Subject: ROV systems for deepwater support vessels

We fit out offshore support vessels. Our customer's field lies at 2,500 m, and its vessels need a work-class remotely operated vehicle with its own tether management system, launched and recovered as one package. We expect to take twelve systems a year.

The ship's launch frame is fixed. It grips a lifting head of 120 mm diameter over a 90 mm neck, and takes a package of up to 8 tonnes in air, plus any load slung under it. Standing on deck, the package must stay within 5.5 m long, 2.6 m wide and 4.6 m high. A 40 mm armoured umbilical brings fibres and 125 kW at 3 kV, with a separate 440 V circuit for instruments. The tether is our stocked 27 mm neutrally buoyant cable, which may nowhere be bent under a radius of 300 mm.

The vehicle must work 500 m from the tether management system and make headway into a 2-knot current. It needs one dexterous arm that holds 120 kg at 1.7 m from its mounting, and a second that holds 180 kg at 1.3 m. It must also carry 2,500 kg slung beneath its frame. Size all lifting parts for twice the static load. The wells have dual-port hot stab receptacles to ISO 13628-8 type A, which we test at 180 bar from up to 30 m away.

A power failure must never release a docked vehicle, and a dead vehicle must still come home.

We aim at 1.9 million euros a system ex works, without the launch frame. The builder is a subsea fabrication and machine shop. Its lathes swing 300 mm, and the tooling budget covers a few foundry tools but no press or moulding tools.

## Design

**What the ship and the field fix**

At 2,500 m the sea presses with 1,025 × 9.81 × 2,500 = 25 MPa. The lifting head sees the whole package plus the slung load: 10.5 t, doubled, is 206 kN. I budget 4.2 t for the vehicle, so the joint between vehicle and tether management system (TMS) sees 6.7 t, doubled: 131 kN.

**A top hat, not a garage**

A garage would protect the vehicle, but with its tool the vehicle is 4.8 m long. Four 5 m edges of 100 × 100 × 10 steel box alone weigh about 565 kg, before posts and guards, and the 8 t limit leaves under a tonne for all of it. I latch the vehicle under an octagonal cage 2.1 m across flats, which holds only the winch, the latch and their services.

**Floating the vehicle and lifting it**

About 1,460 kg of syntactic foam at 450 kg/m³ displaces 3.25 m³ and lifts some 1,870 kg. Nine 25 kg lead weights trim the stern.

The lift must pass through this float. Box posts of 80 mm would each take 6,400 mm² of foam; M20 rods in 52 mm holes take 2,124. Four rods run from the floor beams to a 45 mm plate of 316 in a well in the float's top. Each carries 33 kN, or 134 MPa on 245 mm². The plate bends under 65.7 kN × 199 mm; over a section modulus of 145,000 mm³ that is 90 MPa. Sleeves keep the rods' squeeze off the foam.

Under the floor beams, a bar of aged 17-4PH, 80 × 25 mm, joins the two rods on each side, and a sling goes round it between the beams. Half the slung load, doubled, is 24.5 kN; over 400 mm it bends the bar to about 313 MPa, against a yield of 725.

**A tether that may not bend under 300 mm**

This radius sets the drum's core and the sheave's root, both 600 mm, and the polished bell under the latch. Nine layers of 23 turns at a mean 843 mm hold about 548 m; over 5 m of the 550 m lie on the run to the vehicle.

The winch motor gives 450 N m, and 128:32 teeth make it 1,800 N m. That pulls 3.4 kN on the full drum and 5.7 kN on the bare core. This draws in a weightless vehicle but can't lift one in air, so the latch carries it there. A self-reversing screw, chained to the drum, moves the sheave across. The sheave has its own motor, because slack tether must be pushed out through the guide tube.

**A latch that fails shut**

Three dogs slide under the head of the vehicle's bullet. Springs close them. A 25/20 ram opens each with 20.7 × 177 mm² = 3.7 kN. A ram that closes the latch would let go when oil is lost. A collar on the head also hangs 8 mm into a groove in each dog, so no ram can draw a loaded dog; the winch must first raise the vehicle, which it can do only in water. The TMS has its own 8.5 kW power unit on its own circuit, so it winds in a dead vehicle.

**Eight equal thrusters**

Two thrusters ahead and two across would give two units of thrust each way. Four set at 45 degrees give 2.8 in either direction. Four more stand in ducts through the float, leaning 15 degrees so that their wash passes outside the deck.

Each 148 N m motor at 1,400 rpm takes 21.7 kW. With 60% reaching the water, (2ρAP²)^⅓ gives about 3.2 kN each, or 9 kN ahead. The 165 cc pump at 1,750 rpm delivers 289 l/min, enough for four thrusters at their full 63 l/min.

**Two arms, two jobs**

The dexterous arm bends at shoulder, elbow and wrist; the grabber has a telescopic boom, which needs fewer actuators. Both shoulders use a 50 mm cylinder pushing 40.6 kN.

- Shoulder: 120 kg at 1.84 m needs 2,170 N m with the arm level, where the lever gives 5,200. At 80 degrees up the cylinder gives only 2,190, but with the forearm level the load is then 1,340.
- Elbow: the payload takes 1,170 of 1,400 N m.
- Wrist pitch: 600 of 740 N m.
- Grabber: 180 kg at 1.43 m needs 2,520 of 5,200 N m when level. At its parked heading the boom would meet the hanging camera at 42 degrees up, and the cylinder the port tool rail at 11 degrees down. The controller, which reads the cylinder's transducer, therefore stops the shoulder at 38 up and 5 down. This costs all reach below the skid: at 5 down and fully out, the jaw's grip is still 0.26 m above its underside. Turned 58 degrees inboard, the boom points straight at the camera's mount and may meet it sooner, as it may a camera tilted down. Where the limits must be narrower, and where they can be wider, is to be tested.

The cylinder's pin bends: 20.3 kN × 26 mm over 1,530 mm³ is about 340 MPa. Stainless 316 would yield, so this pin is aged 17-4PH.

**The hot stab rides ahead**

The stern is full of transformer and thrusters, and two of the vehicle's three cameras look forward. The hose reel therefore sits on two bow rails, held by four screws. Two layers of 24 turns hold 37 m, of which 35 m run out. The 148 N m motor pulls about 1.1 kN on the outer layer.

**Oil against the sea**

Most housings are filled with oil and held 0.7 bar above the sea by bought compensators, so plain aluminium and acetal boxes serve. Of what we house ourselves, only the supplies, multiplexers, gyro and controllers need dry air. Their titanium cans, 260 mm outside and 216 at the seal, see 162 MPa at the bore, against a yield of 275. Stainless 316 would leave a margin of only 1.3.

Power, fibres and earth run through slip ring, drum box and tether to a junction box on the deck. The arms' hoses gather into sleeves. Pumps, valves, actuators and connectors are bought.

**Making twelve a year within the price**

Among the pieces we make, the price keeps titanium to the cans and the jaws' fingers. The frame is sawn 6061 box and laser-cut plate, welded; the cage is the same in steel.

Foundry tools go where they repay. Ninety-six nozzles a year justify a sand pattern that makes duct, struts, hub and pedestal in one, with draft from the throat and 3 mm of stock on hub and pad. Ninety-six propellers justify a wax die. The bell is too wide for the lathes, so it is sand-cast, faced and polished. The 640 mm sheave is milled from plate for the same reason.

**Building and servicing it**

The cage is welded, then takes latch, spooler and drum before its posts and guards close it. The vehicle's frame takes the power unit from astern, then can, tank and valve packs, level thrusters and arms. The float goes on next, then the rods, vertical thrusters and bullet; the reel comes last. The middle side rails unscrew, so the can and the two valve packs beside them come out sideways, the thrusters' pack after a shift aft past the middle post. Lamps on the light bar come off forwards.

**Check against the brief**

The model below still lacks the changes this list calls for, and they hold up its release.

- Twelve a year: met for tooling, as only three castings need foundry tools. Whether the shop has the hours isn't shown; the work on each system is still to be estimated.
- Size: met, at 4.82 × 2.27 × 4.12 m including the bend stiffener on top. Nobody has to reach under the package before it lands: wound in, the hot stab ends 15 mm above the skid's underside. A jumper hose parked under a tool rail would hang 870 mm below it; the brief asks for none, so none is carried. A dead vehicle can't wind its stab in, so there it must be drawn out with long hooks from beside the package and held clear until it stands.
- 8 t: to be weighed. The class estimate is 6.5 t, and adding up the pieces gives about 7.1 t. The vehicle must go on the scales alone too: above its 4.2 t, the loads on latch, rods and lift plate rise with it.
- Launch head: met, at 120 mm over a 90 mm neck. Umbilical: its 40 mm pass the bullet's 44 mm bore, but I use ten cores, in three separate circuits of 3 kV and one of 440 V. The buyer must say whether it has them; if it brings a single 3 kV circuit, the TMS needs contactors to divide it, which aren't in the model yet.
- 125 kW: met on paper but for the tether's own loss. With the vehicle pump's power limiter at 110 kW, shafts and instruments would add up to about 123 kW before motor losses, so it is set to 95. With winch and vehicle both flat out, and motors of 80% and 88%, the umbilical then gives 10.6 + 108 + 5 = 124 kW. Four thrusters at full flow take 87 kW of oil; a pump of 90% leaves them 85.5, which costs about 1% of their thrust. The tether's loss comes on top: cores of 6 mm², say, have 1.6 ohms each over 550 m and at 24 A take 2.7 kW together, which makes 126. The limiter must then come down to about 93, for another 1% of thrust. These efficiencies and the cores' size are assumed; motors, pump and tether are to be measured, and the limiter trimmed to them.
- 2,500 m: met on paper; dry bought housings are rated 300 bar against 251. To be pressure-tested.
- Tether radius: met on drum, sheave, guide tube and bell. Missed at the two fixed ends, inside the drum and under the vehicle's float, where the tether turns at about 86 mm; these need a wider route. 500 m reach: met, with over 530 m usable.
- 2 knots: missed with the tether broadside, otherwise to be tested. The vehicle's own drag is about 1.7 kN, but 500 m of tether fully broadside would take nearly 9 kN, together over 10 against 9 ahead. A question for the buyer: must it make headway with all its tether across the current? That takes larger propellers on the level thrusters, not stronger motors, since the umbilical has no power to spare; whether they fit between shelf and deck is to be checked.
- Arms: met at 1.96 m and 1.54 m. The elbow is tightest: it has 230 N m left, of which forearm and hand take about 150 in air (some 32 kg at 0.49 m). That is close at full stretch, but at the 1.7 m asked, with the upper arm level, the payload takes only 120 × 9.81 × 0.73 = 860 N m.
- 2,500 kg slung beneath: met on paper only in part. The deck lies on the floor beams, so slings can't pass round them; they go round the two bars under the lift rods, and are put on while the vehicle stands on blocks. Bars, rods, lift plate and bullet foot are sized for twice the load: the foot of the top bullet, the tightest, reaches about 178 MPa against 205. Dogs, cage and the welded floor beams that carry the vehicle have yet to be calculated likewise; then the whole path is to be proof-tested.
- Hot stab: met, bought to ISO 13628-8 type A, with 35 m against 30 and 207 bar against 180. Taking hold of it: missed. Fully wound in, it hangs 2.03 m from the arm's slewing axis, just out of reach. At least ten turns must run out before the guide brings the hose within reach, and the stab then hangs over 8 m lower. A holster within the arm's reach cures this; its place has to be worked out.
- Power failure: met, as springs hold the dogs shut and the collar hooks 8 mm into them. Dead vehicle: winding it in is met on paper, with 3.4 kN on the full drum against some 1.7 kN of drag at 2 knots; the tether's own drag and the friction in bell and guide tube come on top and are to be measured. Latching it is missed, since it can't turn its docking pins to their sockets. The pins must be sprung, to sink into the float where they miss, so that the dogs close at any heading; this costs a little foam and is to be tested. The TMS's camera already hangs through the cage's floor for it; bolted under the floor, 20 mm lower, it would at some headings all but touch the stern hangers of the vertical thrusters. Off its sockets the latched vehicle can still turn, so tag lines must hold it before it comes over the deck.
- Price: not costed; before release, bought parts and shop hours must be totalled against the 1.9 million euros. Sawn stock, few castings, little titanium and bought actuators serve it.

Buoyancy is also tight: I estimate 38 kg to spare before hoses and cables. The lead can make way for payload, but it sits aft, so trim must then be checked again.

design.py (build123d, millimetres) builds the pieces and their assembly, and ends with product, the parts list, where each made piece names the folder of its shop programs. Its other words: bodies: what moves as one, the first standing still; joins: how the copies of a body hold; joints: a tree, each at 0 in the pose drawn; loops: pins that close a linkage; couples: gears, screws, belts and cables; springs: their two ends; cables: drawn only; order: each copy with the way it comes from, and how far; show: about six seconds of the product at work; stands: false if it is held, hung or bolted down; mounted: what a wall, door or bench holds; yearly: how many are made in a year; spec: the ratings, loads, sizes and flows of such a product; drives: what moves each axis; tools: tool points with their payload; balances: it walks, flies, swims or balances; tolerances: datums, sizes and fits that matter, by piece. Part 1 of 6:

FILE: design.py
"""Work-class ROV latched under its top-hat tether management system (TMS), with a hose-reel tool on bow rails.

The bow points to -y and port is +x. Heights are measured from the underside of the skid.
"""

import math
from collections import namedtuple
from contextlib import contextmanager
from functools import cache

from build123d import *


# ---------------------------------------------------------------- sizes


def ring_of(radius, count, start=0):
    """Points evenly spaced on a circle."""
    turns = [math.radians(start + 360 * k / count) for k in range(count)]
    return [(radius * math.cos(t), radius * math.sin(t)) for t in turns]


def corners(x, y):
    return [(x, y), (-x, y), (-x, -y), (x, -y)]


def pair(x, y=0):
    return [(-x, y), (x, y)]


def spread(pattern, *sites):
    """A hole pattern repeated at each site (x, y) or (x, y, angle)."""
    points = []
    for x, y, *angle in sites:
        t = math.radians(sum(angle))
        points += [(x + u * math.cos(t) - v * math.sin(t), y + u * math.sin(t) + v * math.cos(t)) for u, v in pattern]
    return points


CENTRE = [(0, 0)]
SIDES = (-1, 1)

# Metric fasteners: coarse pitch, ISO 273 clearance hole, ISO 4762 head
OIL_PORT, WORK_PORT, MAIN_PORT = 14, 18, 26  # compensation, and the ISO 9974 ports of the hydraulics, all of pitch 1.5
BLEED_STUD = 24  # long enough for an acrylic lid
POWER_STEM = 36  # of a 3 kV connector or gland, pitch 1.5
PORT_STUD = {OIL_PORT: 28, WORK_PORT: 12, MAIN_PORT: 16, POWER_STEM: 32}
PITCH = {4: 0.7, 6: 1, 8: 1.25, 10: 1.5, 12: 1.75, 16: 2, 20: 2.5} | dict.fromkeys(PORT_STUD, 1.5)
CLEAR = {4: 4.5, 6: 6.6, 8: 9, 10: 11, 12: 13.5, 16: 17.5, 20: 22}
HEAD = {4: 7, 6: 10, 8: 13, 10: 16, 12: 18, 16: 24, 20: 30}
WASHERS = {6: (6.4, 18, 1.6), 8: (8.4, 24, 2), 10: (10.5, 30, 2.5), 12: (13, 37, 3)}  # ISO 7093: bore, outside, thickness
SUNK_HEAD, SET_SCREW = 22.4, 12  # the head of ISO 10642 M10, the length of ISO 4026 M10
KEYS = {20: (6, 6, 28, 3.5), 25: (8, 7, 50, 4), 30: (8, 7, 56, 4), 40: (12, 8, 50, 5), 50: (14, 9, 70, 5.5)}  # DIN 6885 A by shaft: width, height, length, depth of seat
KEYWAY = {d: (wide, d / 2 - seat + high + 0.3) for d, (wide, high, _, seat) in KEYS.items()}  # in the hub: width, top
DOWELS = {8: 20, 10: 32, 12: 40}  # ISO 2338 m6: length by diameter
SPROCKET_BORE, KEYED_END = 20, 25
END_PLAY = 1  # of what turns between welded or bolted cheeks

# Vehicle frame
BOW_Y, MID_Y, STERN_Y = -1240, 200, 1360  # the three pairs of posts
POST, WALL, POST_X = 80, 6, 700
RAIL, RAIL_X, TAPPED_WALL = 120, 720, 10  # sections that take screws have the thicker wall
FRAME_LONG, FLOOR_BEAM_LONG = STERN_Y - BOW_Y + POST, 2 * RAIL_X - RAIL
DRAIN_D, DRAIN_INSET = 16, 70  # hollow sections flood and drain through these holes
FRAME_MID = (STERN_Y + BOW_Y) / 2
FRAME_FRONT = BOW_Y - POST / 2
FRAME_TOP, TOP_BEAM_LONG = 770, 1580
BEAM_Z = FRAME_TOP - POST  # underside of the top beams
LIFT_Y, LIFT_HALF = -100, 200  # the lift axis, and the two beams beside it
FLOOR_BEAMS_Y = (BOW_Y, -720, LIFT_Y - LIFT_HALF, LIFT_Y + LIFT_HALF, 780, STERN_Y)
SPINE_X = 260
DECK_T, DECK_WIDE = 15, 1300
DECK_Z = RAIL + DECK_T
POSTS_Y = (BOW_Y, MID_Y, STERN_Y)
MID_RAIL_Z, MID_RAIL_WIDE, MID_RAIL_SCREWS = 385, 40, 18
FENDER_T, FENDER_HIGH, FENDER_LONG, LOW_FENDER_Z, FENDER_JOINT = 20, 70, 2560, 70, 40
FENDER_HOLES = [(x, 0) for x in range(-1200, 1201, 480)]
PORCH_T, PORCH_Z, PORCH_FRONT = 30, 40, -1580
BUMPER_D, BUMPER_WALL, BUMPER_BEND, BUMPER_Y, BUMPER_Z, FLOOD_D = 60, 4, 200, -1610, 80, 12
TOOL_RAIL_X, TOOL_RAIL_END = 330, -3190
SHELF_T, SHELF_DEEP = 20, 480
RIB_T, RIBS_X = 15, (-782, -270, 270, 782)
BAR_D, BAR_LONG, BAR_TUBES = 60, 1600, [(-1740, 1395), (-1905, 1370), (-1905, 1180)]  # light bar: y, z of its tubes
LAMP_RAIL_Y, LAMP_RAIL_Z, LAMP_RAIL_HIGH, LAMP_RAIL_T = -1700, 1275, 70, 10
BAR_LAMPS_X = (-640, -420, 420, 640)
PAN_Y, PAN_SHELF_Z, PAN_SHELF_T = -1785, 1120, 10
SONAR_X, SONAR_Y, SONAR_SHELF_Z = -150, -1822, 1335  # only its head stands above the light bar
BOW_VESSEL, BOW_VESSEL_Z = (690, -1365), 500

# Float and lift structure
FLOAT_WIDE, FLOAT_TOP, FLOAT_STERN, FLOAT_NOSE = 1600, 1620, 1380, -1680
NOSE_TOP, NOSE_UNDER, CREASE_Y, NOTCH_Y = 1420, 1120, -1230, -1275
CREASE_R, FLOAT_EDGE_R = 500, 45
SKIN, CORE_JOINT_Y = 6, 390  # the hide, and the two glue lines of the foam blocks under it
DUCT_D, DUCT_X, DUCT_Y, DUCT_TILT, DUCT_MOUTH = 410, 505, 630, 15, 450
DUCT_NOTCH_X, DUCT_NOTCH_WIDE = 212, 200  # room for the thruster's hanger
LIFT_AXIS = [(0, LIFT_Y)]
LIFT_RODS = spread(corners(SPINE_X, LIFT_HALF), *LIFT_AXIS)
TIE_RODS = corners(SPINE_X, 1000)
SLEEVE_D, TETHER_WAY = 50, 70
TOP_PLATE_T, TOP_PLATE_WIDE, TOP_PLATE_Y = 15, 1440, (-1120, 1060)
TOP_PLATE_Z = FLOAT_TOP + TOP_PLATE_T
LIFT_PLATE_T, ANCHOR_T, ANCHOR_RODS = 45, 25, [(0, -LIFT_HALF), (0, LIFT_HALF)]
WELL_BORE, WELL_WALL, WELL_Z, WELL_FLOOR_D, WELL_FLOOR_T = 770, 8, 1480, 800, 10  # the TMS's bell docks in this well, on whose floor the lift plate lies
WELL_RECESS, WELL_DRAIN, WELL_DRAINS = WELL_FLOOR_D + 10, 30, spread(pair(350), *LIFT_AXIS)
BULLET_Z = WELL_Z + LIFT_PLATE_T
BULLET_D, BULLET_NECK, BULLET_FOOT, BULLET_FOOT_T, BULLET_BORE = 120, 90, 240, 25, 44
BULLET_HOLES, BULLET_SPIGOT, BULLET_LAND = ring_of(92, 6), 110, 20
SOCKET_D, SOCKET_DEEP, SOCKET_NECK, UMBILICAL, UMBILICAL_CORE = 84, 225, 25, 40, 20  # the cone in which five diameters of a cable's armour are potted
STIFFENER_LONG, STIFFENER_SEAT, STIFFENER_DEEP = 150, 54, 30
DOCK_PIN_X, DOCK_PIN_D, DOCK_PIN_HIGH, DOCK_PIN_T, DOCK_PIN_HOLES = 560, 60, 175, 16, ring_of(48, 4, 45)  # two pins keep the latched vehicle's heading
DOCK_SOCKET_HIGH, DOCK_SOCKET_HOLES = 150, ring_of(55, 4, 45)

# Thruster, about the middle of its propeller
PROP_D, PROP_PITCH, PROP_HUB, PROP_HUB_LONG, BLADES = 350, 340, 70, 60, 4
BLADE_SECTIONS = [(22, 50, 12), (70, 84, 9), (120, 125, 6), (180, 150, 4)]  # radius, chord, thickness
NOZZLE_THROAT, NOZZLE_R, NOZZLE_Z, NOZZLE_PARTING, NOZZLE_STOCK = 178, 198, (-125, 65), -75, 3
HUB_R, HUB_Z, HUB_BORE, STRUT_T = 70, (-100, -50), 90, 12
PAD_X, PAD_WIDE, PAD_HIGH = 225, 120, 80
PAD_HOLES = corners(40, 22)
MOTOR_FACE, HOUSING_NOSE, HOUSING_PORT_Z = -155, -45, -113
HOUSING_FLAT = HUB_R - 1.5  # the plug's and the nipple's face seals lie on these flats
MOTOR_FLANGE_T, MOTOR_SPIGOT, MOTOR_LONG = 20, 18, 180
MOTOR_HOLES = ring_of(60, 4, 45)
BEARING_BORE, BEARING_D, BEARING_WIDE, BEARING_SHIM = 30, 62, 16, 0.5  # 7206; the shim is picked to leave the pair 0.05 of end play
BEARINGS_Z = (MOTOR_FACE + MOTOR_SPIGOT + BEARING_SHIM, -83)
SEAL_BORE, SEAL_D, SEAL_WIDE, SEALS_Z = 40, 52, 7, -62  # DIN 3760 40 x 52 x 7
SEAL_SLEEVE_LONG = -PROP_HUB_LONG / 2 - BEARINGS_Z[1] - BEARING_WIDE
DRIVE_END, DRIVE_KEY = 48, 19  # a shaft's tip and its key's middle, behind the motor's face
PROP_BORE, PROP_KEY_Z, SHAFT_TIP, CAP_ROOM = 30, -1.8, 82, 34
PROP_WASHER = (21, 44, 8)  # DIN 7349 M20
LEVEL_X, LEVEL_INSET, LEVEL_ANGLE = 470, 340, 45  # horizontal thrusters, from the middle of an end beam
UPRIGHT_DEPTH = 130  # vertical propellers, down their ducts
HANGER_T, HANGER_WIDE, HANGER_BEND, HANGER_TOE_X, HANGER_BEAM_T = 25, 170, 38, 30, 40
HANGER_HOLES = [(x, y) for x in (55, 180) for y in (-55, 55)]

# Power unit, housings and vessels
HPU_D, HPU_LONG, HPU_Y, HPU_AXIS, SADDLE_T = 400, 850, 95, 225, 25
HPU_FEET, PUMP_HOLES = corners(150, 220), ring_of(140, 4, 45)
Pack = namedtuple("Pack", "name size cavity bank pitch gap port main_x board_y lid_screws")  # pitch of its eight stations, gap between a station's two ports
SMALL_PACK = Pack("Valve", (400, 260, 110), (340, 200), (334, 96, 20), 34, 30, WORK_PORT, 152, 45, 4)
LARGE_PACK = Pack("Thruster valve", (610, 290, 130), (550, 230), (544, 126, 35), 50, 40, MAIN_PORT, 245, 62, 6)
PACK_FLOOR, LID_T, BANK_Y, FITTING_HIGH = 40, 10, -50, 26
PACK_FEET = pair(150, -PACK_FLOOR / 2)
BANK_THREAD, MAIN_PORT_SCREWS = {8: 15, 10: 20, 12: 25}, corners(14, 36)  # how far each size of a bank's screws enters the body
FLANGE_BORE, FLANGE_HOLES, FLANGE_HIGH, FLANGE_TAIL = 38, corners(34.95, 17.85), 60, 70  # ISO 6162-1 DN38
OPEN_PORTS = {"tms": (2, 4, 6, 12, 13, 14, 15), "grabber": (*range(10), *range(12, 16)), "thrusters": range(16), "arm": range(14)}  # by pack; the others are plugged
BOARD, BOARD_T, BOSS_HIGH = (160, 90), 1.6, 8
BOARD_HOLES = corners(74, 30)
DRIVER_INLET, DRIVER_COILS, DRIVER_SENSORS = (70, 0), (17, -35), (12, 38)  # the plugs on the boards
CONTROLLER_INLET, CONTROLLER_OUTLET = (-70, 0), (62, 0)
GASKET_T, GASKET_WIDE, GASKET_SEAT = 2, 8, 1.6
PLUG_Z, PLUG_STEM, STEM_LONG, PLUG_HIGH, POWER_PLUG_HIGH = 70, 16, 32, 45, 70
BOX, BOX_CAVITY, BOX_FLOOR, BOX_LID_T = (300, 180, 70), (230, 120), 15, 25
BOX_FEET = corners(137, 77)
BOX_LID_HOLES = [(x, y) for x in range(-100, 101, 50) for y in (-77, 77)] + pair(135)
BOX_PLUG_Y, BOX_PLUG_Z, BOX_PORT, TERMINAL_HOLES = 32, 40, (25, 35), pair(85)
BOX_PLUGS = {(-1, -1): POWER_STEM, (-1, 1): POWER_STEM, (1, -1): POWER_STEM, (1, 1): PLUG_STEM}  # by end and side
BOX_BLEED = (-75, 52)  # in the lid, where it is highest whether the box lies or stands
BOX_SIDE_PLUG = (-75, 35)
BOX_FITTINGS = {"tms": ("Cable gland", "Cable gland", "Power connector", "Optical connector"),  # slip ring, umbilical, pump, fibres
                "rov": ("Power connector", "Power connector", "Cable gland", "Optical connector")}  # pump, transformer, tether, fibres
TANK, TANK_WALL, TANK_HIGH, TANK_RIM, TANK_BASE_T, TANK_RIM_T, TANK_LID_T = 300, 8, 380, 370, 20, 12, 20
TANK_FEET, TRANSFORMER_FEET = corners(170, 120), corners(110, 110)
TANK_LID_HOLES, TANK_PLUGS = corners(170, 170) + ring_of(170, 4), pair(70, -70)
TANK_PORT, TANK_BLEED, TANK_EARTH, DECK_EARTH, CAN_EARTH, FLOOR_EARTH = (0, 90), (100, 90), (-100, 90), (-260, 860), (0, -60), (-510, -470)
HPU_EARTH, TMS_HPU_EARTH, SLIP_RING_EARTH = (-110, -90), (-70, 150), (0, -25)
CAN_D, CAN_BORE, CAN_SEAT, CAN_LONG, CAN_X, CAN_Y, CAN_AXIS = 260, 214, 216, 700, 490, -290, 170
CAP_D, CAP_T, CAP_SPIGOT, CAP_CORD, CAP_GROOVE = 280, 40, 30, 5, 208
CAP_HOLES, CAP_PLUGS = ring_of(119, 6), [(x, y) for x in (-48, 0, 48) for y in (18, 62)] + [(-85, 18)]
FIBRE_PLUG, SUPPLY_PLUG = 4, 5  # among a can's plugs
CRADLE_T, CRADLE_WIDE, CRADLE_FEET = 25, 320, pair(110)
TRAY_T, TRAY_WIDE, TRAY_LONG, TRAY_LIP, TRAY_DROP = 4, 150, 620, 40, 45
TRAY_FEET, TRAY_SHOE_X, TRAY_SHOE_T, TRAY_SHOE_HOLES = pair(40, 26), 605, 15, pair(40)
TRAY_BOARD_X, TRAY_MODULES_X, MODULE_HOLES = 140, (290, 410, 530), [(0, -62), (0, 62)]
VESSEL_FEET, RESERVOIR_HIGH, ANODE_HOLES = pair(40), 480, pair(70)
DEVICE_HOLES = [(0, -20), (0, 20)]  # the back of every lamp, camera and rotator
DEVICE_PLATE_T, DEVICE_PLATE_HOLES = 6, [(0, -58), (0, 58)]  # these screws go in from the front
BRACKET_T, BRACKET_LEG, BRACKET_WIDE, BRACKET_AXIS = 5, 110, 70, 70
ROTATOR_LONG, ROTATOR_DISC = 110, 12


def cradle_sites(x, y):
    return [(x, y + side * (CAN_LONG - CRADLE_T) / 2) for side in SIDES]


def can_bracket_site(x, y):
    return x, y - CAN_LONG / 2 - CAP_T, 90


# Where they stand on the deck: x, y and heading
PACK_SITES = {"grabber": (-500, -510, -90), "thrusters": (-500, 405, -90), "arm": (0, -860, 0)}
BOX_SITE, TANK_SITE = (0, 650), (0, 980)
CRADLE_SITES = cradle_sites(CAN_X, CAN_Y)
RESERVOIR_SITES, FILTER_SITES, COMPENSATOR_SITES = [(-450, -120), (480, 600)], [(-270, -100, 90), (230, -560)], pair(90, 1262)
MOTOR_COMPENSATOR_SITE = (278, -100)
DEPTH_SITE, ALTIMETER_SITE, ALTIMETER_WAY = (600, 400), (480, 400), (540, 400)
WEIGHT_SITES = [p for y in range(885, 1286, 100) for p in pair(500, y)][1:]  # trim the vehicle level and just afloat; they make way for payload
ANODE_SITES = pair(500, -1120) + pair(500, 790)
BRACKET_SITES = [(-190, -1230, -90), (190, -1230, -90), (-265, 1200, 90), (265, 1200, 90)]

# Manipulators
ARM_X, ARM_Y = 520, -1460
ARM_POSE = {"azimuth": -28, "shoulder": 64, "elbow": -154, "pitch": -20, "yaw": 35}
GRABBER_POSE = {"azimuth": -40, "shoulder": 30}
BASE_HOLES, TURRET_HOLES, TURRET_DOWELS, TURRET_Z, TURRET_T = ring_of(87, 6), corners(44, 21), pair(55), 175, 20
TURRET_BASE, TURRET_GAP, TURRET_CORNER, LINK_GAP, LINK_T = (-75, 70), 76, 11, 120, 20
SHOULDER, RAM_FOOT, RAM_PIN = (120, 235), (164, 113), 580
RAM_BORE, OIL_PRESSURE = 50, 20.7  # N a mm2
RAM_CLOSED, RAM_STROKE = 471, 225  # between its pins: the stroke's ends are the dexterous arm's shoulder stops; the controller stops the grabber's sooner
SHOULDER_PIN, RAM_PIN_D, FINGER_PIN, PIN_PLAY, CAP_THICK = 32, 25, 16, 0.06, 5
BUSH_D, BUSH_FLANGE, EYE_PLAY, EYE_BUSH_D, EYE_BUSH_LONG = 38, 1.5, 1.2, 28, 30
UPPER_ARM, FOREARM, KNUCKLE_SPAN = 850, 480, 130
ARM_SPINE, ARM_SPINE_Z, FOREARM_SPINE = (130, 700), 60, (150, 390)
ELBOW_HOLES, ELBOW_DOWELS, LUG_HOLES = ring_of(40, 6), ring_of(40, 2, 90), [(x, z) for x in (86, 122) for z in (-25, 25)]
FORK_SHIM = 0.5  # each side of what enters a welded fork; picked to fill the gap
WRIST_WIDE, WRIST_T, WRIST_FOOT, WRIST_FOOT_LONG = 90, 12, 55, 136
WRIST_HOLES, WRIST_DOWELS, WRIST_FEET = ring_of(27, 6, 30), ring_of(29, 2), corners(20, 59)
ARM_CLIPS, FOREARM_CLIP, BOOM_CLIP, CLIP_EYE, CLIP_BORE = [(222, 5), (618, 12)], (282, 0), (265, 25), (24, 14.5), 25.4
ROLL_X, ROLL_LONG, ROLL_FACE = 70, 76, 93
ROLL_SIDE_HOLES, ROLL_HOLES = [(x, y) for x in (18, 56) for y in (-27, 27)], corners(21, 36.5)
JAW_RAM_LONG, JAW_HOLES, JAW_BASE, JAW_HIGH = 72, corners(30, 12), 14, 64
FINGER_PIVOT, FINGER_T, LEVER_T, CROSS_PIN, CROSS_PIN_D, CROSSHEAD_X = (56, 40), 40, 16, (46, 13), 10, 15
CROSS_PIN_SEAT, FINGER_BORE = 9.97, 18
BOOM, BOOM_Z, BOOM_X, RAM, RAM_X, COLLAR_LONG, COLLARS_X = 120, 110, (60, 700), 100, (140, 850), 40, (460, 660)
RAM_WALL, COLLAR_PLAY, COLLAR_PEGS = 4, 0.6, (-30, 0, 30)
EXTEND_PINS, EXTEND_STROKE = (100, 745), 300
JAW_STROKE = {"arm": 11, "grabber": 20}  # from shut until the piston stops on its gland
JAW_PISTON = (10, 22)  # its faces, when the jaw is shut

# TMS cage
CAGE_FLATS, CAGE_Z, CAGE_TOP, RING, POST_WALL = 2100, 1750, 3600, 100, 5
CAGE_YAW = -7
RING_MID = (CAGE_FLATS - RING) / 2
RING_SIDE = 2 * RING_MID * math.tan(math.pi / 8)
CAGE_POST_R, CAGE_POST, FOOT_T, FOOT_HOLE = 1072, (80, 100), 10, 85
GUARD_T, GUARD_WIDE, GUARD_EAR, MESH, MESH_PITCH, MESH_COUNT = 2, 746, 30, 53, 59, (12, 13)
GUARD_HIGH = CAGE_TOP - CAGE_Z - 2 * RING
GUARD_SCREW_X, GUARD_RAIL_T, STRIP_T = 250, 6, 20
FLOOR_T, FLOOR_FLATS, LOW_BEAM_Y, HIGH_BEAM_Y, HIGH_BEAM = 20, 1860, 200, 150, 150
FLOOR_Z = CAGE_Z + RING + FLOOR_T
CHEEK_X, CHEEK_T, CHEEK_FOOT, CROWN_T = 440, 15, (-620, 700), 25
DOCK_R, DOCK_WIDE, DOCK_T, BUFFER_T, SKIRT_T = 412, 56, 10, 20, 8
DOCK_GAP = 10  # the tether lifts the vehicle this far, which unhooks the dogs
GRATING_T, GRATING_HOLES = 4, spread([(RING_MID, 0)], *[(0, 0, a) for a in range(45, 360, 90)])
BELL_THROAT, BELL_BOSS, BELL_HIGH, BELL_LIP, FLOOR_BORE = 124, 192, 278, 8, 132
BELL_HOLES = ring_of(80, 3, 15) + ring_of(80, 3, 45)
FAIRLEAD_Z, FAIRLEAD_T, FAIRLEAD_HOLES = 2175, 20, pair(66)  # its bridge
FAIRLEAD_D, FAIRLEAD_LONG, FAIRLEAD_FLANGE_T = 100, 140, 12

# Latch
LATCH_ANGLES, LATCH_TRAVEL = (90, 210, 330), 25
DOG, DOG_NOSE, DOG_CORNER_R, DOG_EDGES = (110, 60, 40), 46, 6, (5, 2)  # its lower and upper edges are rounded
HOOK_D, HOOK_DEEP, HOOK_GROOVE = 112, 8, (54, 64)  # the collar's bore, how far it hangs into the dogs, and the radii of their groove
Bullet = namedtuple("Bullet", "name cable shoulder head head_d")  # heights of the face that carries, and of the head above it
UPPER_BULLET = Bullet("Lift bullet", "Armour", 240, 105, BULLET_D)
LOWER_BULLET = Bullet("Docking bullet", "Tether", FLOOR_Z + DOG[2] - BULLET_Z, 70, HOOK_D)
GUIDE_X, GUIDE_HIGH, GUIDE_HOLES = 115, 62, corners(20, 46)
LATCH_RAM_X, LATCH_RAM_HOLES = 230, [(x, y) for x in (20, 90) for y in (-36, 36)]
LATCH_ROD_D, ROD_NECK_D, ROD_HEAD_T = 20, 12, 10  # the ram's flanged rod end
DOG_LIP, DOG_SLOT, DOG_SLOT_R, ROD_FLOAT = 10, (12, 34), 5.5, 1.5  # the T-slot in which it floats, so that a dog which tips in its guide can't bend the rod
LATCH_SPRING_D, LATCH_SPRING_WIRE = 34, 4
LATCH_SPRING_LONG = LATCH_RAM_X - DOG_NOSE - DOG[0]

# Tether winch
TETHER, TETHER_LONG, TETHER_BEND = 27, 550_000, 300
DRUM_AXIS, DRUM_CORE, DRUM_WIDE, DRUM_D, DRUM_T, CORE_T = (435, 2850), 2 * TETHER_BEND, 650, 1200, 15, 6
DRUM_LAYERS = 9
DRUM_FULL = DRUM_CORE + 2 * DRUM_LAYERS * TETHER
DRUM_ENTRY, DRUM_ENTRY_Z = (50, 40), 40  # the slot through which the tether slants into the core: degrees, width; its distance from the flange
CLEAT, CLEAT_R, HAND_HOLES = (70, 90, 70), 240, ring_of(200, 6)
CLEAT_HOLES = [(0, -30), (0, 30)]
DRUM_BOX_R, DRUM_BOX_DEEP, DRUM_BOX_PLUG_Z = 360, 64, 37  # the junction box that turns with the drum
STUB_HOLES, STUB_FLANGE, STUB_T, JOURNAL = ring_of(70, 6), 180, 20, 80
DRUM_BUSH_D, DRUM_BUSH_LONG, DRUM_BUSH_HOLES, BUSH_T, THRUST_SHIM = 200, 35, ring_of(116, 6), 30, 5
SLIP_RING_HOLES = ring_of(80, 4, 45)
DogDrive = namedtuple("DogDrive", "bore wide top play")  # a hollow stub's bore and slot; a rotor floats in them by the play, far more than the journal does in its bush
SLIP_RING_DRIVE, UNION_DRIVE = DogDrive(40, 12, 27, 2), DogDrive(24, 8, 17, 1)
MODULE, WHEEL_TEETH, PINION_TEETH, WHEEL_T, PINION_T, BACKLASH = 6, 128, 32, 50, 60, 0.5
WHEEL_BORE, WHEEL_SEAT_D, WHEEL_SEAT_T, WHEEL_HOLES, WHEEL_DOWELS = 620, 730, 20, ring_of(340, 10), ring_of(340, 2, 90)
PINION_AXIS = (DRUM_AXIS[0], DRUM_AXIS[1] - MODULE * (WHEEL_TEETH + PINION_TEETH) / 2)
PINION_X = DRUM_WIDE / 2 + DRUM_T + WHEEL_SEAT_T - (PINION_T - WHEEL_T) / 2
PINION_LONG, PINION_BORE, PINION_HUB, PINION_SCREW_Z = 82, 50, 90, 71
WINCH_SPIGOT, WINCH_HOLES = 180, ring_of(108, 4, 45)
CHAIN_PITCH, CHAIN_ROLLER, SPROCKET_TEETH, CHAIN_SPAN, SPROCKET_LONG, SPROCKET_T = 15.875, 10.16, 24, 80, 35, 9  # ISO 606 10B-1
SPROCKET_R = CHAIN_PITCH / 2 / math.sin(math.pi / SPROCKET_TEETH)
CHAIN_SLOPE, CHAIN_HIGH, TENSIONER_D, TENSIONER_THROW = -26, 14.7, 60, 12
TENSIONER_AXIS = spread([(-CHAIN_SPAN * CHAIN_PITCH / 2, -SPROCKET_R - (CHAIN_HIGH + TENSIONER_D) / 2)], (*DRUM_AXIS, CHAIN_SLOPE))[0]
SCREW_AXIS = spread([(-CHAIN_SPAN * CHAIN_PITCH, 0)], (*DRUM_AXIS, CHAIN_SLOPE))[0]
GUIDE_RODS, GUIDE_D, GUIDE_BUSH, GUIDE_BUSH_END, GUIDE_BUSH_LONG = [(-830, 3290), (-830, 2890)], 50, 70, 64, 180
SHAFT_D, SHAFT_BUSH_D, SHAFT_BUSH_LONG = 40, 60, 15
SCREW_D, NUT_D, NUT_FLANGE, NUT_HOLES, SPOOL_TRAVEL = 50, 70, 108, ring_of(44, 4, 45), 312
CARRIAGE_T, CARRIAGE_PLATE_T = 70, 15
CARRIAGE_HOLES = [(-782, 3358), (-845, 3215), (-845, 3090), (-845, 2965)]
SHEAVE_AXIS, SHEAVE_D, SHEAVE_ROOT, SHEAVE_T, SHEAVE_GROOVE = (-465, 3090), 640, 2 * TETHER_BEND, 50, 30
SHEAVE_PLAY = 1.4  # along its shaft: the bushes stand proud of plates that are rolled thin
SHEAVE_EXIT = 200  # where the tether leaves the sheave, in degrees from aft
ROLLER_D, PINCH = 80, 2  # the roller presses this far into the tether's jacket
ROLLER_AXIS = spread([((SHEAVE_ROOT + ROLLER_D) / 2 + TETHER - PINCH, 0)], (*SHEAVE_AXIS, 105))[0]
TUBE_D, TUBE_BORE = 46, 34  # the guide tube from the sheave to the fairlead
TUBE_LEADS, TUBE_BOW = (184, 107), [(125, -396, 2553), (130, -128, 2544)]  # at mid travel its spare length bows out to port
FERRULE_D, FERRULE_DEEP, FERRULE_FLANGE, FERRULE_T, FERRULE_GRIP, FERRULE_HOLES = 54, 45, 92, 10, 45, corners(27, 27)
FERRULE_SEAT = FERRULE_D + 1
HOLDER_GAP, HOLDER_T, HOLDER_HOLES = 180, 30, (60, 90)  # along the tether from the sheave; its screws, outward from the tether
COUNTER_HIGH, COUNTER_FLANGE_T = 60, 10
TMS_PACK_SITE, TMS_HPU_SITE, TMS_HPU_FEET = (0, -560, 0), (0, 640), corners(150, 60)
TMS_COMPENSATORS, TMS_ANODES, TMS_BOX_SITE = [(700, -75), (700, 75)], pair(330, -780), (-60, 3180)
TMS_RESERVOIR, TMS_FILTER, TMS_DEPTH_SITE, TMS_CAN_X = (690, -330), (680, 280), (-540, 600), -690
TMS_CAMERA, CAMERA_WAY, TMS_LAMPS = (0, 870, 90), 94, [(-370, 740, 90), (370, 740, 90)]

# Bow tool, about the middle of its cheeks: u ahead, v up
TOOL_Y, TOOL_Z, TOOL_GAP, TOOL_CHEEK_T = -2920, 470, 850, 50
TOOL_CHEEK, TOOL_CHEEK_R, TOOL_EYE, TOOL_EYE_R, TOOL_EDGE_R = (980, 800), 370, (480, 400), 195, 12
TIE_BAR, TIE_HOLES = (50, 30), pair(220)
AFT_FLOAT, AFT_FLOAT_SITE, AFT_FLOAT_BARS = (320, 840, 115), (-280, 250, 0), 60
HOOD, HOOD_SITE, HOOD_BARS, HOOD_GROOVE_U = (440, 620, 100), (130, 235, -25), 100, 140
SOLE_BARS, SOLE_SITE = 110, (0, RAIL + TIE_BAR[1] - TOOL_Z, 0)
SOLE_FLOAT = (530, 620, 115)  # under the reel, it floats the level wind and the union
SPIDER_T, SPIDER_HOLES = 15, corners(300, 28)
REEL_D, REEL_CORE, REEL_WIDE, REEL_T, REEL_PILOT, REEL_HOLES, REEL_WAYS = 380, 200, 600, 12, 40, ring_of(38, 4), ring_of(72, 4, 45)
REEL_HOSE, REEL_HOSE_LONG, REEL_LAYERS, STAB_Z = 24, 35_000, 2, 200  # so much runs out, and three dead turns stay on
REEL_FULL = REEL_CORE + 2 * REEL_LAYERS * REEL_HOSE
REEL_SLOT, REEL_SLOT_R, REEL_CLIPS = (130, 26), 116, [(126, 10), (126, -20)]  # the hose's inner end leaves through a flange and is clipped outside it
REEL_STUB_D, REEL_STUB_T, UNION_LONG, UNION_FLANGE_T, UNION_SPIGOT = 50, 15, 80, 10, 34
WIND_SPAN, WIND_SLOPE, WIND_TRAVEL = 24, -31, REEL_WIDE - REEL_HOSE  # the level wind: chain pitches and direction from the reel to its screw
WIND_SCREW_D, WIND_NUT_D, WIND_NUT_T, WIND_NUT_HOLES, WIND_BUSH_D, WIND_BUSH_LONG, WIND_ROD_D = 30, 40, 10, ring_of(30, 4, 45), 24, 30, 20
HOSE_GUIDE, HOSE_GUIDE_SPAN, HOSE_GUIDE_TILT = (200, 100, 74), 140, 45  # its eye lies midway between screw and rod, and looks down and ahead
EYE_THROAT, EYE_BEND, EYE_SPIGOT, EYE_D, EYE_MOUTH, EYE_HOLES = 32, 100, 60, 120, 80, ring_of(41, 2, 90)
WIND_AXIS = ring_of(WIND_SPAN * CHAIN_PITCH, 1, WIND_SLOPE)[0]
EYE_AXIS, WIND_ROD_AXIS = spread([(HOSE_GUIDE_SPAN / 2, 0), (HOSE_GUIDE_SPAN, 0)], (*WIND_AXIS, HOSE_GUIDE_TILT))

# ---------------------------------------------------------------- features that many pieces share

AHEAD, ACROSS = Plane.YZ, Plane.XZ  # sketch planes that face +x and -y


def disc(d, z0, z1, at=CENTRE, on=Plane.XY, mode=Mode.ADD):
    """Round bosses from z0 to z1 along the normal of a plane."""
    with BuildSketch(on.offset(z0)) as circles:
        with Locations(*at):
            Circle(d / 2)
    extrude(circles.sketch, z1 - z0, dir=on.z_dir, mode=mode)


def holes(d, z0, z1, at=CENTRE, on=Plane.XY):
    disc(d, z0, z1, at, on, Mode.SUBTRACT)


def pad(wide, high, z0, z1, radius=0, at=CENTRE, on=Plane.XY, mode=Mode.ADD):
    """Rectangular pads, with rounded corners if a radius is given."""
    with BuildSketch(on.offset(z0)) as shape:
        with Locations(*at):
            RectangleRounded(wide, high, radius) if radius else Rectangle(wide, high)
    extrude(shape.sketch, z1 - z0, dir=on.z_dir, mode=mode)


def pocket(wide, high, z0, z1, radius=0, at=CENTRE, on=Plane.XY):
    pad(wide, high, z0, z1, radius, at, on, Mode.SUBTRACT)


def turned(*profile, mode=Mode.ADD):
    """A half section of (radius, z) points, revolved about z."""
    with BuildSketch(Plane.XZ) as half:
        Polygon(*profile, align=None)
    revolve(half.sketch, Axis.Z, mode=mode)


def sleeve(bore, d, long, edge=0.5):
    turned((bore / 2 + edge, 0), (d / 2 - edge, 0), (d / 2, edge), (d / 2, long - edge), (d / 2 - edge, long), (bore / 2 + edge, long), (bore / 2, long - edge), (bore / 2, edge))


def flared(radius, *profile):
    """Like turned; its last point runs back to its first on an arc, which makes a bell mouth."""
    with BuildSketch(Plane.XZ) as half:
        with BuildLine():
            Polyline(*profile)
            RadiusArc(profile[-1], profile[0], -radius)
        make_face()
    revolve(half.sketch, Axis.Z)


def box_section(wide, high, wall, long):
    """Hollow section along x, centred on the origin."""
    pad(wide, high, -long / 2, long / 2, wall, on=AHEAD)
    pocket(wide - 2 * wall, high - 2 * wall, -long / 2, long / 2, on=AHEAD)


def contour(*nodes):
    """A face whose edge runs anticlockwise round circles (x, y, r) on their tangents; a negative r is a hollow."""
    runs = []
    for (x0, y0, r0), (x1, y1, r1) in zip(nodes, nodes[1:] + nodes[:1]):
        heading = math.atan2(y1 - y0, x1 - x0) - math.asin((r1 - r0) / math.hypot(x1 - x0, y1 - y0))
        out = Vector(math.sin(heading), -math.cos(heading))
        runs.append((Vector(x0, y0) + out * r0, Vector(x1, y1) + out * r1, r1))
    edges = []
    for (start, end, radius), (following, _, _) in zip(runs, runs[1:] + runs[:1]):
        edges.append(Edge.make_line(start, end))
        if radius:
            edges.append(Edge.make_tangent_arc(end, (end - start).normalized(), following))
    return Face(Wire(edges))


def plate(face, z0, z1, on=Plane.XY, mode=Mode.ADD):
    extrude(on.offset(z0) * face, z1 - z0, dir=on.z_dir, mode=mode)


def perforated(face, window, at):
    """A face with a window at each point."""
    return face.make_holes([Pos(p) * window for p in at])


def countersinks(z, at):
    with Locations(*[(x, y, z) for x, y in at]):
        CounterSinkHole(CLEAR[10] / 2, SUNK_HEAD / 2, counter_sink_angle=90)


def member(wide, high, wall, long):
    """A frame member with two holes through which it floods and drains."""
    box_section(wide, high, wall, long)
    holes(DRAIN_D, -high / 2, wall - high / 2, pair(long / 2 - DRAIN_INSET))


def angle_plate(thick, wide, radius, foot, leg, angle=90):
    """A strip whose foot lies on z = 0 and ends at x = 0, where it bends up into its leg; foot and leg are the flat lengths."""
    rise = Location((0, radius + thick), angle)
    inner, outer, inner_tip, outer_tip = (tuple((rise * Pos(x, -r)).position)[:2] for x in (0, leg) for r in (radius, radius + thick))
    with BuildSketch(ACROSS) as edge:
        with BuildLine():
            Polyline((0, thick), (-foot, thick), (-foot, 0), (0, 0))
            RadiusArc((0, 0), outer, -(radius + thick))
            Polyline(outer, outer_tip, inner_tip, inner)
            RadiusArc(inner, (0, thick), radius)
        make_face()
    extrude(edge.sketch, wide / 2, both=True)


def key_seat(z, d=KEYED_END):
    """The seat of a parallel key on the +x side of a shaft."""
    wide, high, long, deep = KEYS[d]
    with BuildSketch(AHEAD.offset(d / 2 - deep)) as seat:
        with Locations((0, z)):
            SlotOverall(long, wide, rotation=90)
    extrude(seat.sketch, high, mode=Mode.SUBTRACT)


def keyed_bore(z0, z1, d=KEYED_END):
    wide, top = KEYWAY[d]
    holes(d, z0, z1)
    pocket(top, wide, z0, z1, at=[(top / 2, 0)])


def ports(size, bore, face, deep, at=CENTRE, on=Plane.XY):
    """Tapped ports that begin at a face, each with a passage behind it."""
    holes(size, face, face + PORT_STUD[size] + 6, at, on)
    holes(bore, face, face + deep, at, on)


def drain_holes(wide, long, step, fixings, room):
    """The points of an even grid that keep clear of all fixings."""
    grid = [(x * step, y * step) for x in range(-int(wide / 2 / step), int(wide / 2 / step) + 1) for y in range(-int(long / 2 / step), int(long / 2 / step) + 1)]
    return [p for p in grid if all(math.dist(p, q) > room for q in fixings)]


def gear_face(teeth):
    """Involute teeth of 20 degrees, with a tooth on +x."""
    pitch_r, angle = MODULE * teeth / 2, math.radians(20)
    base, tip, root = pitch_r * math.cos(angle), pitch_r + MODULE, pitch_r - 1.25 * MODULE
    involute = lambda r: math.sqrt(max(r * r / base / base - 1, 0)) - math.acos(min(base / r, 1))
    half = lambda r: (math.pi * MODULE / 2 - BACKLASH) / 2 / pitch_r + involute(pitch_r) - involute(r)
    point = lambda r, t: Vector(r * math.cos(t), r * math.sin(t))
    radii = [root] * (root < base) + [max(base, root) + (tip - max(base, root)) * (k / 6) ** 1.5 for k in range(7)]
    edges, step = [], 2 * math.pi / teeth
    for t in (k * step for k in range(teeth)):
        rise, fall = [point(r, t - half(r)) for r in radii], [point(r, t + half(r)) for r in radii[::-1]]
        edges += [Edge.make_spline(rise), Edge.make_three_point_arc(rise[-1], point(tip, t), fall[0]), Edge.make_spline(fall)]
        edges.append(Edge.make_three_point_arc(point(root, t + half(root)), point(root, t + step / 2), point(root, t + step - half(root))))
    face = Face(Wire(edges))
    return face.fillet_2d(0.38 * MODULE + (0.87 * MODULE) ** 2 / pitch_r, [v for v in face.vertices() if math.hypot(v.X, v.Y) < root + 0.01])


def spot(x=0, y=0, z=0, up=(0, 0, 1), along=None):
    """A place whose z points along up and whose x points along."""
    along = along or ((0, 1, 0) if abs(up[0]) > 0.99 else (1, 0, 0))
    return Plane((x, y, z), x_dir=along, z_dir=up).location


def site(place, z):
    return Location((*place[:2], z), (0, 0, sum(place[2:])))


UP, DOWN, PORT, STARBOARD, AFT, FORWARD = (0, 0, 1), (0, 0, -1), (1, 0, 0), (-1, 0, 0), (0, 1, 0), (0, -1, 0)
FLIP = Rot(180, 0, 0)


# ---------------------------------------------------------------- vehicle frame: welded aluminium

SHELF_PLACES = [Location((0, BOW_Y, BEAM_Z - SHELF_T)), Location((0, STERN_Y, BEAM_Z - SHELF_T), (0, 0, 180))]
LEVEL_PLACES = [spot(side * LEVEL_X, LEVEL_INSET, -PAD_X, (side * math.sin(math.radians(LEVEL_ANGLE)), math.cos(math.radians(LEVEL_ANGLE)), 0), UP) for side in SIDES]
LAMP_RAIL_PLACE = spot(0, LAMP_RAIL_Y, LAMP_RAIL_Z, FORWARD)
ROTATOR_FLANGE = Location((0, BRACKET_AXIS, ROTATOR_LONG + ROTATOR_DISC), (0, 0, 90))
PAD_FACE = spot(PAD_X, 0, NOZZLE_PARTING, PORT)
DUCT_LEAN = math.sin(math.radians(DUCT_TILT)), math.cos(math.radians(DUCT_TILT))
DUCT_PLACE = spot(DUCT_X, 0, FLOAT_TOP, (-DUCT_LEAN[0], 0, DUCT_LEAN[1]), (-DUCT_LEAN[1], 0, -DUCT_LEAN[0]))
DUCT_SITES = [Rot(0, 0, turn) * Pos(0, side * DUCT_Y) for turn in (0, 180) for side in SIDES]
HANGER_BEAMS = [(0, side * DUCT_Y) for side in SIDES]
DOCK_PINS = spread(pair(DOCK_PIN_X), (0, LIFT_Y, CAGE_YAW))
BRACKET_FOOT = spread(DEVICE_HOLES, (-BRACKET_AXIS, 0))
DECK_THROUGH = (spread(PACK_FEET, *PACK_SITES.values()) + spread(TANK_FEET, TANK_SITE) + spread(CRADLE_FEET, *CRADLE_SITES)
                + spread(VESSEL_FEET, *RESERVOIR_SITES, *FILTER_SITES, MOTOR_COMPENSATOR_SITE, *COMPENSATOR_SITES, *WEIGHT_SITES))


def make_bottom_rail():
    with BuildPart() as rail:
        member(RAIL, RAIL, TAPPED_WALL, FRAME_LONG)
        holes(10, RAIL / 2 - TAPPED_WALL, RAIL / 2, spread(FENDER_HOLES, (0, LOW_FENDER_Z - RAIL / 2)), ACROSS)
    return rail.part


def make_rail_cap():
    with BuildPart() as cap:
        pad(RAIL, RAIL, 0, WALL, TAPPED_WALL)
        holes(16, 0, WALL, [(0, -40)])
    return cap.part


def make_floor_beam():
    with BuildPart() as beam:
        member(POST, POST, WALL, FLOOR_BEAM_LONG)
        holes(CLEAR[20], -POST / 2, POST / 2, pair(SPINE_X))
    return beam.part


def make_frame_post():
    with BuildPart() as post:
        member(POST, POST, TAPPED_WALL, BEAM_Z - RAIL)
        holes(10, POST / 2 - TAPPED_WALL, POST / 2, spread(pair(MID_RAIL_SCREWS), (MID_RAIL_Z - (RAIL + BEAM_Z) / 2, 0)))
    return post.part


def make_lift_column():
    with BuildPart() as column:
        member(POST, POST, WALL, BEAM_Z - DECK_Z)
    return column.part


def make_top_beam():
    with BuildPart() as beam:
        box_section(POST, POST, WALL, TOP_BEAM_LONG)
    return beam.part


def make_spine():
    with BuildPart() as spine:
        box_section(POST, POST, WALL, FRAME_LONG - 2 * POST)
        holes(CLEAR[20], -POST / 2, POST / 2, [(y - FRAME_MID, 0) for x, y in LIFT_RODS + TIE_RODS if x > 0])
    return spine.part


def make_outrigger():
    with BuildPart() as beam:
        box_section(POST, POST, WALL, POST_X - SPINE_X)
    return beam.part


MID_RAIL_HOLES = [(y - FRAME_MID, side * MID_RAIL_SCREWS) for y in POSTS_Y for side in SIDES]


def make_middle_rail():  # unscrewed, it lets the can and the valve packs out sideways
    half = MID_RAIL_WIDE / 2
    with BuildPart() as rail:
        box_section(MID_RAIL_WIDE, POST, TAPPED_WALL, FRAME_LONG)
        holes(10, half - TAPPED_WALL, half, FENDER_HOLES, ACROSS)
        holes(18, half - TAPPED_WALL, half, MID_RAIL_HOLES, ACROSS)  # the heads pass here and bear on the inner wall
        holes(CLEAR[10], -half, TAPPED_WALL - half, MID_RAIL_HOLES, ACROSS)
    return rail.part


def make_fender():
    with BuildPart() as fender:
        pad(FENDER_LONG, FENDER_HIGH, 0, FENDER_T, 20)
        countersinks(FENDER_T, FENDER_HOLES)
    return fender.part


def make_skid_fender():  # two of these meet amidships
    long = (FENDER_LONG - FENDER_JOINT) / 2
    with BuildPart() as fender:
        pad(long, FENDER_HIGH, 0, FENDER_T, 20, [((long + FENDER_JOINT) / 2, 0)])
        countersinks(FENDER_T, [(x, y) for x, y in FENDER_HOLES if x > 0])
    return fender.part


def make_deck():
    tapped = {6: spread(BRACKET_FOOT, *BRACKET_SITES, can_bracket_site(CAN_X, CAN_Y)), 8: spread(BOX_FEET, BOX_SITE) + [DECK_EARTH], 10: spread(ANODE_HOLES, *ANODE_SITES)}
    feet = spread(HPU_FEET, (0, HPU_Y))
    instruments = spread(DEVICE_HOLES, DEPTH_SITE, ALTIMETER_SITE)
    fixings = DECK_THROUGH + feet + instruments + LIFT_RODS + sum(tapped.values(), []) + [(x, y) for x in range(-600, 601, 100) for y in FLOOR_BEAMS_Y]
    with BuildPart() as deck:
        pad(DECK_WIDE, FRAME_LONG - 20, 0, DECK_T, 20, [(0, FRAME_MID)])
        holes(120, 0, DECK_T, drain_holes(DECK_WIDE - 160, FRAME_LONG - 300, 180, fixings, 100))
        holes(CLEAR[10], 0, DECK_T, DECK_THROUGH)
        holes(CLEAR[16], 0, DECK_T, feet)
        holes(CLEAR[6], 0, DECK_T, instruments)
        holes(30, 0, DECK_T, [ALTIMETER_WAY])
        holes(CLEAR[20], 0, DECK_T, LIFT_RODS)
        for size, points in tapped.items():
            holes(size, 0, DECK_T, points)
    return deck.part


def make_thruster_shelf():
    pads = [tuple((place * PAD_FACE * Pos(point)).position)[:2] for place in LEVEL_PLACES for point in PAD_HOLES]
    rods = pair(SPINE_X, -TIE_RODS[0][1] - BOW_Y) + pair(SPINE_X, STERN_Y - TIE_RODS[0][1])
    with BuildPart() as shelf:
        pad(DECK_WIDE - 60, SHELF_DEEP - 10, 0, SHELF_T, 40, [(0, (SHELF_DEEP - POST + 10) / 2)])
        pocket(360, 300, 0, SHELF_T, 50, [(0, 230)])
        holes(CLEAR[10], 0, SHELF_T, pads)
        holes(CLEAR[20], 0, SHELF_T, rods)
    return shelf.part


def make_porch():
    half, back, round_end = DECK_WIDE / 2, BOW_Y + POST / 2 - 10, 130
    with BuildPart() as porch:
        plate(contour((-half, back, 0), (round_end - half, PORCH_FRONT + round_end, round_end), (half - round_end, PORCH_FRONT + round_end, round_end), (half, back, 0)), 0, PORCH_T)
        pocket(420, 180, 0, PORCH_T, 50, [(0, ARM_Y + 20)])
        holes(10, 0, PORCH_T, spread(BASE_HOLES, *[(x, y, 90) for x, y in pair(ARM_X, ARM_Y)]))
        holes(DRAIN_D, 0, PORCH_T, pair(FLOOR_BEAM_LONG / 2 - DRAIN_INSET, BOW_Y))  # under those of the bow beam
    return porch.part


BUMPER_LEGS = FRAME_FRONT - WALL - BUMPER_Y - BUMPER_BEND, RAIL_X - TOOL_RAIL_X - POST / 2 - BUMPER_BEND


def make_porch_bumper():
    with BuildPart() as bumper:
        with BuildLine():
            first = Line((0, 0), (BUMPER_LEGS[0], 0))
            bend = JernArc(first @ 1, first % 1, BUMPER_BEND, 90)
            PolarLine(bend @ 1, BUMPER_LEGS[1], 90)
        with BuildSketch(AHEAD):
            Circle(BUMPER_D / 2)
            Circle(BUMPER_D / 2 - BUMPER_WALL, mode=Mode.SUBTRACT)
        sweep()
        holes(FLOOD_D, -BUMPER_D, BUMPER_D, [(BUMPER_LEGS[0] / 2, 0), (BUMPER_LEGS[0] + BUMPER_BEND, BUMPER_BEND + BUMPER_LEGS[1] / 2)])  # it floods and drains
    return bumper.part


TOOL_RAIL_MID = (FRAME_FRONT + TOOL_RAIL_END) / 2


def make_tool_rail():
    with BuildPart() as rail:
        box_section(POST, POST, TAPPED_WALL, FRAME_FRONT - TOOL_RAIL_END)
        holes(10, POST / 2 - TAPPED_WALL, POST / 2, spread(pair(SOLE_BARS), (TOOL_Y - TOOL_RAIL_MID, 0)))
    return rail.part


def make_vessel_shelf():
    back = FRAME_FRONT - BOW_VESSEL[1]
    with BuildPart() as shelf:
        plate(contour((0, 0, 70), (40, back, 0), (-20, back, 0)), 0, DECK_T)
        holes(CLEAR[10], 0, DECK_T, VESSEL_FEET)
    return shelf.part

def make_bow_rib():
    under = NOSE_UNDER - 10
    with BuildPart() as rib:
        plate(contour((FRAME_FRONT, BEAM_Z, 0), (FRAME_FRONT, under, 0), (LAMP_RAIL_Y + 20, under + 20, -20), (LAMP_RAIL_Y - 10, 1430, 10), (-1890, 1365, 70),
                      (-1890, 1195, 70), (-1690, 1080, 30), (-1400, 1000, -50), (FRAME_FRONT - 70, BEAM_Z, 0)), 0, RIB_T)
        pocket(150, 120, 0, RIB_T, 50, [(-1815, 1272)])
        pocket(LAMP_RAIL_T, LAMP_RAIL_HIGH + 0.4, 0, RIB_T, at=[(LAMP_RAIL_Y - LAMP_RAIL_T / 2, LAMP_RAIL_Z)])
        holes(BAR_D + 0.4, 0, RIB_T, BAR_TUBES)
    return rib.part


def make_light_bar_tube():  # its ends stay open, so that it floods
    with BuildPart() as bar:
        disc(BAR_D, -BAR_LONG / 2, BAR_LONG / 2, on=AHEAD)
        holes(BAR_D - 8, -BAR_LONG / 2, BAR_LONG / 2, on=AHEAD)
    return bar.part


def device_seats(thick, *sites):
    """Tapped holes for device plates, and room for the heads of the screws on their backs."""
    holes(6, 0, thick, spread(DEVICE_PLATE_HOLES, *sites))
    holes(14, 0, thick, spread(DEVICE_HOLES, *sites))


def make_lamp_rail():
    with BuildPart() as rail:
        pad(BAR_LONG, LAMP_RAIL_HIGH, 0, LAMP_RAIL_T, 5)
        device_seats(LAMP_RAIL_T, *[(x, 0, 90) for x in (0, *BAR_LAMPS_X)])
    return rail.part


def make_device_plate():  # comes off toward the front with its lamp, camera or sonar
    with BuildPart() as adaptor:
        pad(LAMP_RAIL_HIGH, 136, 0, DEVICE_PLATE_T, 10)
        holes(CLEAR[6], 0, DEVICE_PLATE_T, DEVICE_HOLES + DEVICE_PLATE_HOLES)
    return adaptor.part


def make_sonar_shelf():
    with BuildPart() as shelf:
        pad(2 * RIBS_X[2] - RIB_T, 80, 0, PAN_SHELF_T)
        device_seats(PAN_SHELF_T, (SONAR_X, 0, 90))
    return shelf.part


def make_camera_shelf():
    with BuildPart() as shelf:
        pad(2 * RIBS_X[2] - RIB_T, 130, 0, PAN_SHELF_T)
        holes(CLEAR[6], 0, PAN_SHELF_T, spread(DEVICE_HOLES, (0, 0, 90)))
        holes(50, 0, PAN_SHELF_T, [(SONAR_X, 0)])
    return shelf.part


# ---------------------------------------------------------------- float and lift structure


@cache
def float_body(inset):
    """The float's outer shape; with an inset, the room inside its skin, which is open below."""
    slope = math.atan2(FLOAT_TOP - NOSE_TOP, CREASE_Y - FLOAT_NOSE)
    low, nose, stern, top = FRAME_TOP - inset, FLOAT_NOSE + inset, FLOAT_STERN - inset, FLOAT_TOP - inset
    crease = CREASE_Y + inset * math.tan(slope / 2)
    with BuildPart() as body:
        with BuildSketch(AHEAD) as side:
            Polygon((stern, low), (stern, top), (crease, top), (nose, top - (crease - nose) * math.tan(slope)), (nose, low), align=None)
            fillet(side.vertices().filter_by(lambda v: abs(v.X - crease) < 1), CREASE_R - inset)
        extrude(amount=FLOAT_WIDE / 2 - inset, both=True)
        bottom = body.faces().sort_by(Axis.Z)[0].edges()
        fillet([e for e in body.edges() if e not in bottom and not (e.length > FLOAT_WIDE - 100 and nose + 1 < e.center().Y < stern - 1 and abs(e.center().X) < 1)], FLOAT_EDGE_R - inset)
    return body.part


def float_reliefs(below):
    """Takes out the notch over the arms, and the four ducts as far up as a depth below the top."""
    pocket(FLOAT_WIDE + 20, NOTCH_Y - FLOAT_NOSE + 10, FRAME_TOP - 50, NOSE_UNDER, at=[(0, (NOTCH_Y + FLOAT_NOSE - 10) / 2)])
    for duct in DUCT_SITES:
        holes(DUCT_D, -1100, -below, on=Plane(duct * DUCT_PLACE))


def duct_mouths(z0, z1):
    holes(DUCT_MOUTH, z0, z1, corners(DUCT_X, DUCT_Y))
    pocket(DUCT_X - DUCT_NOTCH_X, DUCT_NOTCH_WIDE, z0, z1, 20, corners((DUCT_X + DUCT_NOTCH_X) / 2, DUCT_Y))


def make_float_skin():  # a solid hide, which the depth can't crush: polyurethane sprayed on the bonded blocks
    with BuildPart() as skin:
        add(float_body(0))
        add(float_body(SKIN), mode=Mode.SUBTRACT)
        float_reliefs(100)
        duct_mouths(FLOAT_TOP - SKIN, FLOAT_TOP)
        pocket(2 * DUCT_X, DUCT_NOTCH_WIDE, FLOAT_TOP - SKIN, FLOAT_TOP, at=HANGER_BEAMS)
        holes(SLEEVE_D + 2, FLOAT_TOP - SKIN, FLOAT_TOP, TIE_RODS)
        holes(WELL_RECESS, FLOAT_TOP - SKIN, FLOAT_TOP, LIFT_AXIS)
    return skin.part


@cache
def float_foam():
    """All the foam under the hide."""
    with BuildPart() as core:
        add(float_body(SKIN))
        pocket(2 * FLOAT_WIDE, 3 * FLOAT_WIDE, FRAME_TOP - 50, FRAME_TOP)
        float_reliefs(-100)
        for duct in DUCT_SITES:
            pocket(276, DUCT_NOTCH_WIDE, -UPRIGHT_DEPTH - 135, 100, at=[(138, 0)], on=Plane(duct * DUCT_PLACE))
        pocket(2 * DUCT_X, DUCT_NOTCH_WIDE, FLOAT_TOP - HANGER_BEAM_T - 5, FLOAT_TOP, at=HANGER_BEAMS)
        holes(SLEEVE_D + 2, FRAME_TOP, FLOAT_TOP, LIFT_RODS + TIE_RODS)
        holes(TETHER_WAY, FRAME_TOP, FLOAT_TOP, LIFT_AXIS)
        holes(WELL_RECESS, WELL_Z - WELL_FLOOR_T - 2, FLOAT_TOP, LIFT_AXIS)
        holes(WELL_DRAIN, FRAME_TOP, FLOAT_TOP, WELL_DRAINS)
    return core.part


def make_float_block(y0, y1):  # cured, machined and pressure-tested by the foam's maker
    with BuildPart() as block:
        add(float_foam())
        pad(2 * FLOAT_WIDE, y1 - y0, 0, 2 * FLOAT_TOP, at=[(0, (y0 + y1) / 2)], mode=Mode.INTERSECT)
    return block.part


def make_float_sleeve(top=FLOAT_TOP):  # takes the rods' squeeze
    with BuildPart() as tube:
        disc(SLEEVE_D, 0, top - FRAME_TOP, on=AHEAD)
        holes(SLEEVE_D - 20, 0, top - FRAME_TOP, on=AHEAD)
    return tube.part


def make_lift_sleeve():
    return make_float_sleeve(WELL_Z - WELL_FLOOR_T)


def make_well_wall():
    with BuildPart() as wall:
        disc(WELL_BORE + 2 * WELL_WALL, 0, FLOAT_TOP - WELL_Z)
        holes(WELL_BORE, 0, FLOAT_TOP - WELL_Z)
    return wall.part


def make_well_floor():
    with BuildPart() as floor:
        disc(WELL_FLOOR_D, 0, WELL_FLOOR_T, LIFT_AXIS)
        holes(TETHER_WAY, 0, WELL_FLOOR_T, LIFT_AXIS)
        holes(CLEAR[20], 0, WELL_FLOOR_T, LIFT_RODS)
        holes(WELL_DRAIN, 0, WELL_FLOOR_T, WELL_DRAINS)
    return floor.part


def make_top_plate():
    front, back = TOP_PLATE_Y
    with BuildPart() as top:
        pad(TOP_PLATE_WIDE, back - front, 0, TOP_PLATE_T, 60, [(0, (front + back) / 2)])
        duct_mouths(0, TOP_PLATE_T)
        pocket(200, DUCT_MOUTH - 100, 0, TOP_PLATE_T, at=corners(TOP_PLATE_WIDE / 2, DUCT_Y))
        holes(CLEAR[20], 0, TOP_PLATE_T, TIE_RODS)
        holes(WELL_BORE, 0, TOP_PLATE_T, LIFT_AXIS)
        holes(CLEAR[12], 0, TOP_PLATE_T, [tuple((duct * Pos(point)).position)[:2] for duct in DUCT_SITES for point in HANGER_HOLES])
        holes(10, 0, TOP_PLATE_T, spread(DOCK_PIN_HOLES, *DOCK_PINS))
    return top.part


def make_hanger_beam():  # under the top plate it ties two hangers together, so that their moments cancel
    with BuildPart() as beam:
        pad(HANGER_WIDE, HANGER_BEAM_T, -DUCT_NOTCH_X, DUCT_NOTCH_X, on=AHEAD)
        holes(12, -HANGER_BEAM_T / 2, HANGER_BEAM_T / 2, spread(HANGER_HOLES, (0, 0), (0, 0, 180)))
    return beam.part
